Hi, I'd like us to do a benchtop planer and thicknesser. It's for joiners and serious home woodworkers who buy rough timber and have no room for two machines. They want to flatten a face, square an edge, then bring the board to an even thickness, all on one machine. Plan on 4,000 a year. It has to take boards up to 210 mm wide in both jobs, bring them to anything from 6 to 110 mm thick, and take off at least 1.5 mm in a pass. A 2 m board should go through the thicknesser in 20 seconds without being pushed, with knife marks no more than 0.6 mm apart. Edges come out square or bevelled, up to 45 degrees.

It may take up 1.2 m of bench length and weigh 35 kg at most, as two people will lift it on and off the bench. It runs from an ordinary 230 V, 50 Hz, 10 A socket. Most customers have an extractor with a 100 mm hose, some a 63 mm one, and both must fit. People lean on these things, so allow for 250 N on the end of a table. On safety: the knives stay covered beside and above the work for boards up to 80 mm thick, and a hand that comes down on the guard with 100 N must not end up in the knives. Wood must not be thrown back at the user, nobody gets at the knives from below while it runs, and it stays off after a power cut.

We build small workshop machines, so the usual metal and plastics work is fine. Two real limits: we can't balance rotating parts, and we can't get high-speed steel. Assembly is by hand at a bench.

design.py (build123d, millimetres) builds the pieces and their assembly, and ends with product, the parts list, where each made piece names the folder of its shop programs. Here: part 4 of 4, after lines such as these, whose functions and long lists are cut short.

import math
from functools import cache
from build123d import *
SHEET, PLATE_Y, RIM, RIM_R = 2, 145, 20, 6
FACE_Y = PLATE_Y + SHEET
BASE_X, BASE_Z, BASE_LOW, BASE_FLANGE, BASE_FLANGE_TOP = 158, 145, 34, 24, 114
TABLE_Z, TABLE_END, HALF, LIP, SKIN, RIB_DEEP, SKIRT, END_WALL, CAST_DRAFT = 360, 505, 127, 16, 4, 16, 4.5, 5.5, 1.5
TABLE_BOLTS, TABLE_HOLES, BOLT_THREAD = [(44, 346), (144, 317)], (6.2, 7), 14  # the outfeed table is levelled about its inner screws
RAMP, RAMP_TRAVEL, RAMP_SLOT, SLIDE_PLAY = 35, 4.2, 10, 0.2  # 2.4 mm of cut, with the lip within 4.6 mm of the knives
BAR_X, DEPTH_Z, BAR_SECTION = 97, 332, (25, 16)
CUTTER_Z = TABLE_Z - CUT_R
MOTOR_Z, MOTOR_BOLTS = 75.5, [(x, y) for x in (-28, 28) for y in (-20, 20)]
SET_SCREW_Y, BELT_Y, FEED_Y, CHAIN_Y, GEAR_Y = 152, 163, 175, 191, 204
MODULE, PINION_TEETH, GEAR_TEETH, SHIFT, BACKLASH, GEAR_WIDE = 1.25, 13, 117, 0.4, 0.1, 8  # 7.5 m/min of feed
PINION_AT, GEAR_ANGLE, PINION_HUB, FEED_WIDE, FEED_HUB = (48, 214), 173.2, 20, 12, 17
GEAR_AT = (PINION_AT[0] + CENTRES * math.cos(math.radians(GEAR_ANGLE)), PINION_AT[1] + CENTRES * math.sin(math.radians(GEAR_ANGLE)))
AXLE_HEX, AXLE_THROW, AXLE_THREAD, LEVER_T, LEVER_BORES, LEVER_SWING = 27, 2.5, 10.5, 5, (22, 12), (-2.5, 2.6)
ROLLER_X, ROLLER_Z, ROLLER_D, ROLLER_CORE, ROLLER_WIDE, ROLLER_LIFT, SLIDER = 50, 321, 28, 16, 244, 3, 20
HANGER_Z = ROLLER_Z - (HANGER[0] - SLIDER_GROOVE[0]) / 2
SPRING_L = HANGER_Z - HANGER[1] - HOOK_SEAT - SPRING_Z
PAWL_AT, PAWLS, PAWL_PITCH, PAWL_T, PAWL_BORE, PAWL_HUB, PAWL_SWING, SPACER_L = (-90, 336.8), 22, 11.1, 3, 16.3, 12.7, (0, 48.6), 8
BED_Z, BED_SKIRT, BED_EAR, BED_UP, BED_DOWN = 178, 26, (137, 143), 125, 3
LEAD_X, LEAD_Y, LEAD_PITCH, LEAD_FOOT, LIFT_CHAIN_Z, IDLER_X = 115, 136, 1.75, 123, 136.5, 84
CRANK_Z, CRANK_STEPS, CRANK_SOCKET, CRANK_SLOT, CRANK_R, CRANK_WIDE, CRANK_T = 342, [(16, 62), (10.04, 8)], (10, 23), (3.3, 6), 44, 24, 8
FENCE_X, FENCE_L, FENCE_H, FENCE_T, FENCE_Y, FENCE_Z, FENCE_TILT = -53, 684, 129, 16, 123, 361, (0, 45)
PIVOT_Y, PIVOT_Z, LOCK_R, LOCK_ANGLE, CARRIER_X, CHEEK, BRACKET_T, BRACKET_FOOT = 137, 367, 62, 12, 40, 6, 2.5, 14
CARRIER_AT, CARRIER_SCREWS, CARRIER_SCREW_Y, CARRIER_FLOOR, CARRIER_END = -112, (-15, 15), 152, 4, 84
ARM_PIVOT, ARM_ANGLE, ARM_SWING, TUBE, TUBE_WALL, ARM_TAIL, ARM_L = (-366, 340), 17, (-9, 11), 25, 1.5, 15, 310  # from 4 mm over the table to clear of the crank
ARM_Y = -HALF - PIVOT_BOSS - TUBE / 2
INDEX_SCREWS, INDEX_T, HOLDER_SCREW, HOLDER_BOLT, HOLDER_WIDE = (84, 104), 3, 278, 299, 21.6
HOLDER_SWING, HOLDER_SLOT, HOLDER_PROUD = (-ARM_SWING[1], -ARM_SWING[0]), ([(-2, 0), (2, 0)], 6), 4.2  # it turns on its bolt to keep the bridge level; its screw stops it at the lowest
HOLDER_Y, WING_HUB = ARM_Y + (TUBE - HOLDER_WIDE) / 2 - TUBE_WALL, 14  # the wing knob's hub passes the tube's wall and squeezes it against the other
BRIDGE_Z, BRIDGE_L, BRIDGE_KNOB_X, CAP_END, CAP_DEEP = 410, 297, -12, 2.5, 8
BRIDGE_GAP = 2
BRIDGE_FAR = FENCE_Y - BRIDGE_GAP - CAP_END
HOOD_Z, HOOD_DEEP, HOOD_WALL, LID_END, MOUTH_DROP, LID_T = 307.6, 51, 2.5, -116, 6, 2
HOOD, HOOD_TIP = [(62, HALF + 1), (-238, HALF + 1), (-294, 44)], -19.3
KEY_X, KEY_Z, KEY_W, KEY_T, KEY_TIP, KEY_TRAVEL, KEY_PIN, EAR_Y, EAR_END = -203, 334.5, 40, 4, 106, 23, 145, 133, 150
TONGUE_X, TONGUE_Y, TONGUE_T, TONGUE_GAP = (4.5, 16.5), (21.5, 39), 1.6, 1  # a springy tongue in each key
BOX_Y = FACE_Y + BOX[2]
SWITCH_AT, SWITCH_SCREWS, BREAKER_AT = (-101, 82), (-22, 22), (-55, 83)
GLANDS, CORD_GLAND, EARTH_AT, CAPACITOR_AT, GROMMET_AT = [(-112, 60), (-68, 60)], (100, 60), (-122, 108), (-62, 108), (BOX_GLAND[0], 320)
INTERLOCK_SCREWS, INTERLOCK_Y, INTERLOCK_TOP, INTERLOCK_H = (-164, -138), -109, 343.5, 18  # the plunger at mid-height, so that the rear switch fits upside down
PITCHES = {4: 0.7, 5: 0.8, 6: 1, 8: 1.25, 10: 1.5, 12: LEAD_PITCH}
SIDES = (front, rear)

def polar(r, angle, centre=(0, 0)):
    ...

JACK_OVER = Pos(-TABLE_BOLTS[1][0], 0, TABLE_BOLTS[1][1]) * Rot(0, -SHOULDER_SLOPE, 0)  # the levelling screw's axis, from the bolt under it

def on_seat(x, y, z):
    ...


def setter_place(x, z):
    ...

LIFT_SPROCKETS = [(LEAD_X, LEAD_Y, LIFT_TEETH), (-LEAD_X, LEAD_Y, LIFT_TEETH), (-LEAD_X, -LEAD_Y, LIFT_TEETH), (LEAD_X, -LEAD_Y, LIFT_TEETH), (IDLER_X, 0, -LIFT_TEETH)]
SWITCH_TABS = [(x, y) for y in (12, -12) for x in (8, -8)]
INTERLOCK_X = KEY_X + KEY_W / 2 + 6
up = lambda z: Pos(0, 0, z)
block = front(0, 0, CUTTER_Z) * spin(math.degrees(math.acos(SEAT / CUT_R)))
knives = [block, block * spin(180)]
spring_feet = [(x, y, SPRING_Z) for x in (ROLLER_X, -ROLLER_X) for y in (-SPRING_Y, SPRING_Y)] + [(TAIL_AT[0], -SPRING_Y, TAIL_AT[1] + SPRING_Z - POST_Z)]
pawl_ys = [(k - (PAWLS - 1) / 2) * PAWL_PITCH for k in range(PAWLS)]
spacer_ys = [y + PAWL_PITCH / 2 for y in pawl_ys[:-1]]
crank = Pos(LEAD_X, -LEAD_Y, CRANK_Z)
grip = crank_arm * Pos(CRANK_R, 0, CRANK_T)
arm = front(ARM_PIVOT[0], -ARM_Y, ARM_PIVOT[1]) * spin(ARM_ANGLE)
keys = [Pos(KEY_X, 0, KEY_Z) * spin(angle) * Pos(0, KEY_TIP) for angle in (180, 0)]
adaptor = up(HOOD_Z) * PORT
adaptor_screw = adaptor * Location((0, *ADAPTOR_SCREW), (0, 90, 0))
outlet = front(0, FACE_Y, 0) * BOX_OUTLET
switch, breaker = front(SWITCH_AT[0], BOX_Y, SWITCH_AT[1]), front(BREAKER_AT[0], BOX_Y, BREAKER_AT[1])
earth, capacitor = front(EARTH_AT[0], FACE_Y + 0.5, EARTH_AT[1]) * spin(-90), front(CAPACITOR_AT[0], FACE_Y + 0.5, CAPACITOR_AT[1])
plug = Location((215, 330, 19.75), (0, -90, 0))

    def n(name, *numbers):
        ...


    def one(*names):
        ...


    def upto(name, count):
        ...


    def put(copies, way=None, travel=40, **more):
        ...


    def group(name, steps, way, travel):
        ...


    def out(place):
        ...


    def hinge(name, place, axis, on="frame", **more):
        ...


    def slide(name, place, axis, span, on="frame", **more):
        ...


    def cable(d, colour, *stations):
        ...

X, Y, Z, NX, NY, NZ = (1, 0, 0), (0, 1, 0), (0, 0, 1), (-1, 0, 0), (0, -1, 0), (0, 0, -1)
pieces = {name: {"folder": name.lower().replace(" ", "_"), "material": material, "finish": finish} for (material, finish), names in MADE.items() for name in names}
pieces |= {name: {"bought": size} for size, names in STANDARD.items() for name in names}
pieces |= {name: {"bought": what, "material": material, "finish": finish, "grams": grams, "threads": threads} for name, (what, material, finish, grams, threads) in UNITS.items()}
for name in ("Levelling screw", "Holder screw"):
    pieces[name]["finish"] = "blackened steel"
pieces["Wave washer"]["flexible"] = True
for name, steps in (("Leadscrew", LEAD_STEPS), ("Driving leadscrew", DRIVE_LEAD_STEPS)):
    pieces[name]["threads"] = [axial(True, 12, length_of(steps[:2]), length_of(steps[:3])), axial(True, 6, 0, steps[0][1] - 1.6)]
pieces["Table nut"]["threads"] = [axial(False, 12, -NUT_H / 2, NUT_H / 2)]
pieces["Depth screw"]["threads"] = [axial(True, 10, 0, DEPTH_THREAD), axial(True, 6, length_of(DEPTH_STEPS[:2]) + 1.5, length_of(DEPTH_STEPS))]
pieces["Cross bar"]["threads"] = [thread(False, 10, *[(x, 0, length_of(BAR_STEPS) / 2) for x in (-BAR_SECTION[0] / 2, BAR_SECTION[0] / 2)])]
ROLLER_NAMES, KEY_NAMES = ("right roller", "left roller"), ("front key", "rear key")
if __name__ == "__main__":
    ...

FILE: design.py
    bodies = {
        "frame": one("Base"),
        "motor": one("Motor shaft", "Motor pulley", "Motor set screw"),
        "cutter": one("Cutter block", "Front inner ring", "Rear inner ring", "Cutter pulley", "Cutter set screw", "Pulley washer", "Pulley screw") + upto("Knife", 2) + upto("Clamp bar", 2) + upto("Knife screw", 10) + upto("Setting screw", 4),
        "pinion": one("Pinion", "Feed pulley") + upto("Bush", 2),
        "lever": one("Gear lever", "Gear axle", "Gear washer", "Tail lock washer", "Tail screw") + n("Axle clip", 2) + n("Spring anchor", 6) + n("Post washer", 6),
        "gear": one("Gear", "Drive sprocket") + n("Bush", 3),
        **{f"{name} blocks": n("Sliding block", 2 * k + 1, 2 * k + 2) + n("Spring hanger", 2 * k + 1, 2 * k + 2) for k, name in enumerate(ROLLER_NAMES)},
        **{name: [f"Roller {part}-{k + 1}" for part in ("core", "cover", "sprocket", "washer", "lock washer", "screw")] for k, name in enumerate(ROLLER_NAMES)},
        **{f"pawl {k}": n("Pawl", k) for k in range(1, PAWLS + 1)},
        "crank": one("Driving leadscrew", "Drive pin") + upto("Stop pin", 2) + n("Lift sprocket", 4) + n("Sprocket nut", 4),
        "handle": one("Crank shaft", "Crank arm", "Crank pin", "Grip screw", "Grip nut"),
        "grip": one("Crank grip"),
        **{f"leadscrew {k}": n("Leadscrew", k) + n("Lift sprocket", k) + n("Sprocket nut", k) for k in (1, 2, 3)},
        "idler": one("Idler sprocket"),
        "lift": one("Thicknessing table", "Height pointer", "Pointer nut") + upto("Table rib", 2) + upto("Side guide", 2) + n("Pointer lock washer", 2) + n("Pointer screw", 2)
                + upto("Table nut", 4) + upto("Bed lock washer", 8) + upto("Nut screw", 8),
        "infeed": one("Infeed table", "Depth pointer", "Pointer lock washer", "Pointer screw") + upto("Slide sleeve", 4) + upto("Sleeve screw", 4),
        "cross bar": one("Cross bar"),
        "depth": one("Depth screw", "Depth clip", "Depth knob", "Knob washer", "Knob nut"),
        "fence": one("Fence", "Left fence cap", "Right fence cap") + upto("Fence cap screw", 2) + upto("Fence bracket", 2) + upto("Fence screw", 4) + upto("Fence nut", 4),
        "arm": one("Guard arm", "Arm plug", "Index plate", "Holder bolt", "Holder knob") + upto("Index screw", 2) + upto("Index sleeve", 2) + upto("Index nut", 2),
        "holder": one("Guard holder", "Holder screw", "Bridge knob"),
        "bridge": one("Bridge guard") + upto("Bridge cap", 2) + upto("Bridge cap screw", 2),
        "hood": one("Hood", "Hood lid", "Adaptor", "Adaptor screw", "Adaptor nut") + upto("Key pin", 2),
        **{name: n("Hood key", k + 1) for k, name in enumerate(KEY_NAMES)},
        "plunger": one("Interlock plunger"),
        "rear plunger": n("Interlock plunger", 2),
        "start": one("Start button"),
    }
    KEYS_OUT, TURN = {name: KEY_TRAVEL for name in KEY_NAMES}, 360 / LEAD_PITCH
    THICKNESSING = {"arm": ARM_SWING[1], **KEYS_OUT, "hood.turn": HOOD_TIP, "hood.slide": 250}
    DEPTH_TURNS = RAMP_TRAVEL * math.cos(math.radians(RAMP)) / PITCHES[10] * 360
    joints = [
        hinge("motor", (0, -PLATE_Y, MOTOR_Z), Y),
        hinge("cutter", (0, 0, CUTTER_Z), Y),
        hinge("lever", (PINION_AT[0], -FACE_Y - LEVER_T / 2, PINION_AT[1]), Y, range=list(LEVER_SWING), holds_by="load"),  # the chain draws it up as the rollers rise
        *[hinge(name, (x, -GEAR_Y, z), Y, "lever") for name, (x, z) in (("pinion", PINION_AT), ("gear", GEAR_AT))],
        *[slide(f"{name} blocks", (x, 0, ROLLER_Z), Z, [0, ROLLER_LIFT]) for name, x in zip(ROLLER_NAMES, (ROLLER_X, -ROLLER_X))],
        *[hinge(name, (x, 0, ROLLER_Z), Y, f"{name} blocks") for name, x in zip(ROLLER_NAMES, (ROLLER_X, -ROLLER_X))],
        *[hinge(f"pawl {k + 1}", (PAWL_AT[0], y, PAWL_AT[1]), NY, range=list(PAWL_SWING), holds_by="load") for k, y in enumerate(pawl_ys)],
        hinge("crank", (LEAD_X, -LEAD_Y, BASE_Z), NZ, range=[-BED_DOWN * TURN, BED_UP * TURN], after=THICKNESSING),
        slide("handle", crank.position, Z, [0, CRANK_SOCKET[1]], "crank", comes_out=True),
        hinge("grip", grip.position, Z, "handle"),
        *[hinge(f"leadscrew {k + 1}", (x, y, BASE_Z), NZ) for k, (x, y, _) in enumerate(LIFT_SPROCKETS[:3])],
        hinge("idler", (IDLER_X, 0, LIFT_CHAIN_Z), NZ),
        slide("lift", (0, 0, BED_Z), Z, [-BED_DOWN, BED_UP], after=THICKNESSING),  # it has no guide, but rides on all four leadscrews
        slide("infeed", (TABLE_BOLTS[0][0], 0, TABLE_BOLTS[0][1]), (polar(1, -RAMP)[0], 0, polar(1, -RAMP)[1]), [0, RAMP_TRAVEL]),
        hinge("cross bar", (BAR_X, 0, DEPTH_Z), Y),  # it only rocks, by a third of a degree, as the table sinks
        {**hinge("depth", (BAR_X, 0, DEPTH_Z), X, "cross bar"), "type": "screw", "pitch": PITCHES[10], "range": [0, DEPTH_TURNS]},
        hinge("fence", (CARRIER_AT, PIVOT_Y, PIVOT_Z), NX, range=list(FENCE_TILT), holds_by=one("Fence bracket", "Fence carrier")),
        hinge("arm", (ARM_PIVOT[0], ARM_Y, ARM_PIVOT[1]), NY, range=list(ARM_SWING), holds_by=one("Index plate", "Outfeed table"), after={"holder": HOLDER_SWING[1]}),
        hinge("holder", (arm * Pos(HOLDER_BOLT, 0)).position, NY, "arm", range=list(HOLDER_SWING), holds_by=one("Guard holder", "Holder knob")),
        slide("bridge", (0, ARM_Y, BRIDGE_Z), NY, [-BRIDGE_GAP, BRIDGE_FAR - CAP_DEEP - HOLDER_Y - HOLDER_WIDE / 2], "holder", holds_by=one("Bridge knob", "Bridge guard")),
        {**hinge("hood", (HOOD[0][0], 0, HOOD_Z - MOUTH_DROP), NX), "type": "turn-slide", "about": Y, "range": {"slide": [0, 250], "turn": [HOOD_TIP, 0]}, "comes_out": True,
         "after": {**KEYS_OUT, "hood.turn": HOOD_TIP}},
        *[slide(name, (KEY_X, s * KEY_PIN, KEY_Z), (0, s, 0), [0, KEY_TRAVEL], "hood", holds_by=n("Hood key", k + 1) + one("Hood")) for k, (name, s) in enumerate(zip(KEY_NAMES, (-1, 1)))],
        slide("plunger", (INTERLOCK_X, INTERLOCK_Y - 5, KEY_Z), NX, [0, 2]),
        slide("rear plunger", (INTERLOCK_X, 5 - INTERLOCK_Y, KEY_Z), NX, [0, 2]),
        slide("start", (SWITCH_AT[0], -BOX_Y, SWITCH_AT[1] + 12), Y, [0, 3]),
    ]

    knife_steps = [step for k, place in enumerate(knives) for way in [out(place * on_seat(0, 0, 0))] for step in (
        put(n("Setting screw", 2 * k + 1, 2 * k + 2), out(place * setter_place(0, 0))), put(n("Knife", k + 1), way), put(n("Clamp bar", k + 1), way), put(n("Knife screw", *range(5 * k + 1, 5 * k + 6)), way))]
    row = sorted([(y, f"Pawl-{k + 1}") for k, y in enumerate(pawl_ys)] + [(y, f"Pawl spacer-{k + 1}") for k, y in enumerate(spacer_ys)], reverse=True)
    arm_x, arm_y = out(arm * Rot(0, 90, 0)), out(arm * on_seat(0, 0, 0))
    back = lambda way: [-v for v in way]
    order = [
        put(one("Base")), put(upto("Thrust washer", 4), Z),
        *group("idler", [put(one("Idler screw")), put(one("Idler sprocket"), Z)], NZ, 30), put(one("Idler nut"), Z),
        *group("bed", [put(one("Thicknessing table")), put(upto("Table rib", 2), NZ), put(upto("Side guide", 2), Z), put(n("Table nut", 1, 2), Y), put(n("Table nut", 3), NY),
                       *group("spindle", [put(one("Driving leadscrew")), put(n("Stop pin", 1), X), put(n("Table nut", 4), Z, 220), put(n("Stop pin", 2), X),
                                          put(one("Spindle guide"), Z, 70), put(one("Drive pin"), X)], NY, 40),
                       *[put(n(name, *range(k, k + 4)), way) for k, way in ((1, NY), (5, Y)) for name in ("Bed lock washer", "Nut screw")], put(upto("Leadscrew", 3), Z, 60)], Z, 40),
        put(upto("Lift sprocket", 4), NZ), put(upto("Sprocket nut", 4), NZ),
        put(one("Lift chain"), in_place="opened"),
        *group("rear plate", [put(one("Rear plate")), put(n("Cable gland", 3), Y), put(n("Gland nut", 3), NY), put(one("Height scale"), NX),
                              *[s for k in (1, 2) for s in group(f"hook {k}", [put(n("Cord hook", k)), put(n("Hook nut", 2 * k - 1), NY)], Y, 30)], put(n("Hook nut", 2, 4), NY)], Y, 30),
        put(n("Base screw", *range(7, 13)), Y), put(n("Base nut", 7, 8, 9, 10), NY), put(n("Base nut", 11, 12), path=[[0, -7, 0], [0, -7, 230]]),
        put(one("Height pointer"), NX), put(n("Pointer lock washer", 2), NX), put(n("Pointer screw", 2), NX), put(one("Pointer nut"), X, 12),
        *group("cutter", [put(one("Cutter block")), *knife_steps, *[step for end, k, way in (("Front", 1, NY), ("Rear", 3, Y)) for step in (
            *group(f"{end.lower()} housing", [put(one(f"{end} housing")), put(n("Housing dowel", k, k + 1), way)], way, 40), put(one(f"{end} inner ring", f"{end} outer ring"), way))],
            put(one("Wave washer"), Y)], NY, 20),
        put(n("Housing lock washer", 4, 5, 6), Y), put(n("Housing screw", 4, 5, 6), Y),
        *[s for k in (1, 2) for s in group(f"roller {k}", [put(n("Roller core", k)), put(n("Roller cover", k), NY, 330), put(n("Sliding block", 2 * k - 1), NY, 70), put(n("Sliding block", 2 * k), Y)], NY, 25)],
        *group("pawls", [put(one("Pawl shaft")), put(n("Pawl clip", 2), NX), *[put([name], NY, y + 160) for y, name in row], put(one("Pawl clip"), NX)], NY, 10),
        put(one("Scraper", "Cross bar"), NY, 10),
        *group("front plate", [put(one("Front plate")),
                               put(one("Long stud") + upto("Short stud", 2), NY), put(upto("Stud nut", 3), Y),
                               *group("lever", [put(one("Gear lever")), put(one("Gear axle"), NY)], NY, 20), put(one("Pinion axle"), NY), *[put(one(f"Axle {part}"), Y) for part in ("washer", "lock washer", "screw")],
                               *[put(one(f"Lever {part}"), NY) for part in ("sleeve", "washer", "screw")], put(one("Lever nut"), Y),
                               put(upto("Earth washer", 2), NY), put(one("Capacitor", "Earth terminal"), NY), put(upto("Earth screw", 2), NY), put(upto("Earth nut", 2), Y),
                               put(one("Motor", "Motor shaft"), Y), *[put(upto(f"Motor {part}", 4), NY) for part in ("washer", "lock washer", "screw")],
                               put(n("Cable gland", 1, 2), Y), put(n("Gland nut", 1, 2), NY), put(one("Grommet"), NY), put(one("Depth scale"), Z)], NY, 200),
        put(upto("Housing lock washer", 3) + upto("Guide lock washer", 2), NY),
        put(upto("Base screw", 6) + n("Housing screw", 1, 2, 3) + upto("Guide screw", 2), NY), put(upto("Base nut", 4), Y), put(n("Base nut", 5, 6), path=[[0, 7, 0], [0, 7, 230]]),

        *[s for k in range(1, 5) for x, y in [(15 if k < 3 else -15, (-1) ** k)] for s in (
            {"group": f"spring {k}", "steps": [put(n("Roller spring", k)), put(n("Spring hanger", k), Z, 12), put(n("Spring anchor", k), NZ, 12)]},
            put([f"@spring {k}"], path=[[0, 0, ROLLER_Z - HANGER_Z], [0, 70 * y, ROLLER_Z - HANGER_Z]]),
            *[put(n(name, k), path=[[x, 0, 0], [x, 70 * y, 0]]) for name in ("Post nut", "Post washer")], put(n("Spring post", k), (0, y, 0)), put(n("Post nut", k + 5), (0, -y, 0)))],
        put(n("Post washer", 5, 6), NY), put(n("Post nut", 5), NY), *group("spring 5", [put(n("Roller spring", 5)), put(n("Spring anchor", 5), Z, 12), put(n("Spring anchor", 6), NZ, 12)], NY, 70),
        put(one("Tail lock washer"), NY), put(n("Spring post", 5) + one("Tail screw"), NY), put(n("Post nut", 10), Y),
        put(upto("Foot", 4), NZ), put(upto("Foot screw", 4), NZ), put(upto("Foot nut", 4), Z, 12),
        *group("outfeed", [put(one("Outfeed table")), put(upto("Interlock switch", 2) + upto("Interlock plunger", 2), NZ), put(upto("Interlock screw", 4), NZ)], Z, 80),
        *[put(copies, way) for k, way in ((1, NY), (2, Y)) for copies in (
            n("Table washer", 2 * k - 1, 2 * k), n("Levelling block", k), n("Spring washer", 2 * k - 1, 2 * k), n("Table screw", k) + n("Long table screw", k))],
        *[s for k in (1, 2) for s in group(f"jack {k}", [put(n("Levelling screw", k)), put(n("Levelling nut", k), back(out(JACK_OVER)))], out(JACK_OVER), 30)],
        put(one("Infeed table"), Z, 80), put(n("Slide sleeve", 1, 2), NY), put(n("Slide sleeve", 3, 4), Y), put(n("Sleeve screw", 1, 2), NY), put(n("Sleeve screw", 3, 4), Y),
        put(one("Depth pointer"), Z), put(one("Pointer lock washer"), NY), put(one("Pointer screw"), NY),
        put(one("Depth screw"), X, 440), put(one("Depth clip"), NZ), *[put(one(name), X) for name in ("Depth knob", "Knob washer", "Knob nut")],
        *group("cutter pulley", [put(one("Cutter pulley")), put(one("Cutter set screw"), out(block * on_seat(0, 0, 0)))], NY, 40), put(one("Pulley washer"), NY), put(one("Pulley screw"), NY),

        *group("motor pulley", [put(one("Motor pulley")), put(one("Motor set screw"), Z)], NY, 40), put(one("Drive belt"), in_place="wound"),  # both belts are rolled on over their pulleys' rims
        *group("pinion", [put(one("Pinion")), put(one("Bush"), Y), put(n("Bush", 2), NY), put(one("Feed pulley"), Y)], NY, 55), put(one("Axle clip"), NX, 15), put(one("Feed belt"), in_place="wound"),
        *group("drive sprocket", [put(one("Drive sprocket")), put(n("Bush", 3), Y)], NY, 40),
        *[put(upto(f"Roller {part}", 2), NY) for part in ("sprocket", "washer", "lock washer", "screw")], put(one("Feed chain"), in_place="opened"),
        put(one("Gear"), NY), put(one("Gear washer"), NY), put(n("Axle clip", 2), NX, 15),
        *group("switch box", [put(one("Switch box")), put(one("Box gland"), out(outlet)), put(one("Box gland nut"), back(out(outlet)), 12),
                              put(one("Switch", "Start button"), NY, 50), put(upto("Switch screw", 2), NY), put(one("Breaker"), Y), put(one("Breaker cap"), NY)], NY, 60),
        put(upto("Box screw", 2), NY, 20), put(upto("Box nut", 2), Y, 15), put(one("Drive cover"), NY, 110), put(upto("Cap nut", 3), NY),
        *group("crank", [put(one("Crank shaft")), put(one("Crank arm"), Z), put(one("Crank pin"), Y), put(one("Crank grip"), Z), put(one("Grip screw"), Z, 60), put(one("Grip nut"), NZ)], Z, 40),
        *group("fence", [put(one("Fence carrier")), put(n("Fence bracket", 1), NX), put(n("Fence bracket", 2), X), put(n("Fence pivot", 1), NX), put(n("Fence pivot", 2), X),
                         put(one("Lock bolt"), X, 110), put(one("Lock washer"), NX), put(one("Fence knob"), NX), *group("fence stop", [put(one("Stop screw")), put(one("Stop nut"), NZ)], Z, 30),
                         *group("fence face", [put(one("Fence")), put(n("Fence nut", 1, 2), NX, 400), put(n("Fence nut", 3, 4), X, 400), put(one("Left fence cap"), NX), put(one("Right fence cap"), X),
                                               put(n("Fence cap screw", 1), NX), put(n("Fence cap screw", 2), X)], NY, 40), put(upto("Fence screw", 4), Y)], Z, 60),
        put(upto("Carrier lock washer", 2), Z), put(upto("Carrier screw", 2), Z),
        *group("guard", [put(one("Guard arm")), put(one("Arm plug"), back(arm_x)), put(one("Index plate"), back(arm_y)), put(upto("Index screw", 2), back(arm_y)),
                         put(upto("Index sleeve", 2), arm_y), put(upto("Index nut", 2), arm_y),
                         put(one("Guard holder"), arm_x, 70), put(one("Holder screw"), arm_y), put(one("Holder bolt"), Y, 50), put(one("Holder knob"), NY),
                         put(one("Bridge guard"), Y, 60), put(one("Bridge cap"), NY), put(n("Bridge cap", 2), Y), put(upto("Bridge cap screw", 2) + one("Bridge knob"), Z)], Z, 90),
        put(one("Pivot sleeve"), NY), put(upto("Arm washer", 2), NY), put(one("Pivot knob", "Arm knob"), NY, 45),
        {"group": "hood", "steps": [put(one("Hood")), put(one("Hood lid"), Z), put(one("Adaptor"), back(out(adaptor))), put(one("Adaptor screw"), out(adaptor_screw), 20), put(one("Adaptor nut"), back(out(adaptor_screw)), 12)]},
        put(["@hood"], path=[[0, 0, -45], [-260, 0, -45]]),
        put(one("Hood key"), NY, 50), put(n("Hood key", 2), Y, 50), *[put(n("Key pin", k), path=[[0, 0, 12], [0, y, 12]]) for k, y in ((1, -60), (2, 60))],
        put(one("Plug"), Z),
    ]

    live_in, neutral_in, live_out, neutral_out = [(switch * Pos(x, y, -43)).position for x, y in SWITCH_TABS]
    breaker_out, breaker_in = [(breaker * Pos(0, y, -40.2)).position for y in (6, -6)]
    cord_end, motor_end = [(x, -FACE_Y - 12, z) for x, z in GLANDS]
    pair_end = (outlet * up(-12)).position
    cables = [
        cable(7.2, "black", ((plug * up(70)).position, NX), ((CORD_GLAND[0], 270, 4), NY), ((CORD_GLAND[0], 180, CORD_GLAND[1]), NY), ((CORD_GLAND[0], 125, CORD_GLAND[1]), NY),
              ((0, 80, GLANDS[0][1]), NX), ((GLANDS[0][0], 0, GLANDS[0][1]), NY), ((GLANDS[0][0], -115, GLANDS[0][1]), NY), (cord_end, NY)),
        cable(2.4, "brown", (cord_end, NY), ((-85, -176, 54), X), (breaker_in, NY)),
        cable(2.4, "blue", (cord_end, NY), ((-114, -180, 80), Z), (neutral_in, NY)),
        cable(2.4, "green", (cord_end, NY), ((-124, -168, 72), Z), ((earth * Pos(17, 0, 2.2)).position, Z)),
        cable(2.4, "brown", (breaker_out, Y), ((-75, -184, 100), NX), (pair_end, Z)),
        cable(5, "black", (pair_end, out(outlet)), ((outlet * up(24)).position, out(outlet)), ((GROMMET_AT[0], -162, 300), Z), ((GROMMET_AT[0], -150, GROMMET_AT[1]), Y),
              ((GROMMET_AT[0], -128, GROMMET_AT[1]), Y), ((INTERLOCK_X + 48, INTERLOCK_Y, 332), NX)),
        cable(5, "black", ((INTERLOCK_X + 48, INTERLOCK_Y + 6, 338), X), ((-116, -87, 338), Y), ((-116, 87, 338), Y), ((INTERLOCK_X + 48, -INTERLOCK_Y - 6, 338), NX)),  # the two interlocks are in series
        cable(2.4, "brown", (pair_end, NZ), (live_in, NY)),
        cable(2.4, "brown", (live_out, Y), (motor_end, Y)),
        cable(2.4, "blue", (neutral_out, Y), (motor_end, Y)),
        cable(7, "black", (motor_end, Y), ((GLANDS[1][0], -110, GLANDS[1][1]), Y), ((-47, -70, MOTOR_Z), X)),
        *[cable(1.6, "black", (tab, Y), ((capacitor * Pos(x, -3, 22)).position, Y)) for tab, x in ((live_out, -14), (neutral_out, -28))],
    ]

    product = {
        "name": "Benchtop planer and thicknesser",
        "yearly": 4000,
        "pieces": pieces,
        "bodies": bodies,
        "joins": [
            *[[f"{end} inner ring-1", "Cutter block-1", "press"] for end in ("Front", "Rear")],
            [*one("Front outer ring", "Front housing"), "press"],
            *[[f"Housing dowel-{k + 1}", f"{end} housing-1", "press"] for k, end in enumerate(("Front", "Front", "Rear", "Rear"))],
            *[[f"Roller cover-{k}", f"Roller core-{k}", "overmould"] for k in (1, 2)],
            *[[a, b, "press"] for a, b in [one("Feed pulley", "Pinion"), one("Crank arm", "Crank shaft"), one("Arm plug", "Guard arm")]],
            *[[a, b, "press"] for a, b in [one("Crank pin", "Crank arm"), one("Crank pin", "Crank shaft"), one("Drive pin", "Driving leadscrew")]],
            *[[f"{pin}-{k}", f"{seat}-1", "press"] for pin, seat in (("Stop pin", "Driving leadscrew"), ("Fence pivot", "Fence carrier"), ("Key pin", "Hood")) for k in (1, 2)],
            *[[f"Bush-{k + 1}", wheel, "press"] for k, wheel in enumerate(one("Pinion", "Pinion", "Drive sprocket"))],
            *[[f"Spring hanger-{k}", f"Sliding block-{k}", "rests"] for k in range(1, 5)],  # its spring, not its weight, keeps it in the groove
            *[[f"{strip}-{k}", "Thicknessing table-1", "weld"] for strip in ("Table rib", "Side guide") for k in (1, 2)],  # spot welds
            [*one("Gear axle", "Gear lever"), "weld"],  # a MIG fillet
            [*one("Hood lid", "Hood"), "weld"],  # ultrasonic
            [*one("Adaptor", "Hood"), "clamp"],
            [*one("Height scale", "Rear plate"), "glue"],
            [*one("Depth scale", "Front plate"), "glue"],
        ],
        "joints": joints,
        "stops": [
            *[{"joint": "lift", "at": end, "between": ["Table nut-4", f"Stop pin-{k + 1}"]} for k, end in enumerate((-BED_DOWN, BED_UP))],
            {"joint": "hood.turn", "at": HOOD_TIP, "between": one("Hood", "Thicknessing table")},
            *[{"joint": "infeed", "at": end, "between": one("Slide sleeve", "Front plate")} for end in (0, RAMP_TRAVEL)],
            *[{"joint": "lever", "at": end, "between": one("Gear lever", "Lever sleeve")} for end in LEVER_SWING],
            *[{"joint": "fence", "at": end, "between": [f"Fence bracket-{k + 1}", stop]} for k, (end, stop) in enumerate(zip(FENCE_TILT, one("Stop screw", "Lock bolt")))],
            {"joint": "holder", "at": HOLDER_SWING[1], "between": one("Holder screw", "Guard arm")},
            *[{"joint": "arm", "at": end, "between": one("Index plate", "Arm knob")} for end in ARM_SWING],
        ],
        "loops": [{"between": ["depth", "infeed"], "type": "ball", "at": [TABLE_END - END_WALL / 2, 0, DEPTH_Z], "axis": X}],
        "couples": [
            {"follows": "cutter", "drive": "motor", "between": one("Cutter pulley", "Motor pulley"), "belt": "Drive belt-1"},
            {"follows": "pinion", "drive": "cutter", "between": one("Feed pulley", "Cutter pulley"), "belt": "Feed belt-1"},
            {"follows": "gear", "drive": "pinion", "ratio": -PINION_TEETH / GEAR_TEETH, "between": one("Gear", "Pinion")},
            *[{"follows": name, "drive": "gear", "between": [f"Roller sprocket-{k + 1}", "Drive sprocket-1"], "belt": "Feed chain-1"} for k, name in enumerate(ROLLER_NAMES)],
            *[{"follows": f"leadscrew {k}", "drive": "crank", "ratio": 1, "between": n("Lift sprocket", k, 4), "belt": "Lift chain-1"} for k in (1, 2, 3)],
            {"follows": "idler", "drive": "crank", "between": ["Idler sprocket-1", "Lift sprocket-4"], "belt": "Lift chain-1", "crossed": True},
            {"follows": "lift", "drive": "crank", "ratio": 1 / TURN, "between": ["Table nut-4", "Driving leadscrew-1"]},
            *[{"follows": "lift", "drive": f"leadscrew {k}", "ratio": 1 / TURN, "between": n("Table nut", k) + n("Leadscrew", k)} for k in (1, 2, 3)],
        ],
        "limbs": [{"name": f"{name} tongue", "of": f"Hood key-{k + 1}", "box": [[TONGUE_X[0] - 0.5, TONGUE_Y[0] - 0.5, -KEY_T], [TONGUE_X[1] + 0.5, TONGUE_Y[1] - 0.1, KEY_T]],
                   "at": list((place * Pos(sum(TONGUE_X) / 2, TONGUE_Y[1])).position), "axis": list(place.x_axis.direction), "range": [0, 4]} for k, (name, place) in enumerate(zip(KEY_NAMES, keys))],
        "followers": [{"joint": "plunger", "between": one("Interlock plunger", "Hood key"), "toward": 1},
                      {"joint": "rear plunger", "between": n("Interlock plunger", 2) + n("Hood key", 2), "toward": 1},
                      *[{"joint": f"{name} tongue", "between": [f"{name} tongue", "Hood-1"], "toward": -1} for name in KEY_NAMES]],
        "springs": [{"copy": f"Roller spring-{k + 1}", "from": [low, [x, y, z]], "to": [high, [x, y, z + SPRING_L]]}
                    for k, ((x, y, z), (low, high)) in enumerate(zip(spring_feet, [("frame", f"{name} blocks") for name in ROLLER_NAMES for _ in SIDES] + [("lever", "frame")]))],
        "cables": cables,
        "order": order,
        "show": [
            {"move": {"arm": ARM_SWING[0], "holder": HOLDER_SWING[1]}, "seconds": 0.8},
            {"move": {"depth": 0.8 * DEPTH_TURNS}, "seconds": 0.9},
            {"move": {"fence": 30, "bridge": 110}, "seconds": 1},
            {"move": {"start": 3}, "seconds": 0.3},
            {"move": {"motor": 5400}, "seconds": 2, "steady": True},
            {"move": {"crank": 1440}, "seconds": 1.2},
        ],
        "carries": [{"on": one("Outfeed table", "Infeed table"), "newtons": 300}, {"on": one("Thicknessing table"), "newtons": 650}],
        "spec": {"volts": 230, "watts": 1500, "grams": 29500, "size": [1040, None, 490],
                 "work": [{"drive": "crank", "by": "hand", "out": "lift", "travel": 120, "newtons": 200}, {"drive": "depth", "by": "hand", "out": "infeed", "travel": 4, "newtons": 50}],
                 # The gear passes no more than the rollers' grip on the wood allows; the crank and the knob are rated for a hand's full force at their stops
                 "loads": [{"joint": "gear", "newton_metres": 4}, {"joint": "crank", "newton_metres": 5}, {"joint": "depth", "newton_metres": 2.5}],
                 # The hood is an open trough under the knives; the closed duct runs from the edge of its lid to the hose
                 "flows": [{"of": "air", "in": [LID_END - 40, 0, HOOD_Z - HOOD_DEEP / 2], "out": list((adaptor * up(40)).position), "bore": 55}]},
    }
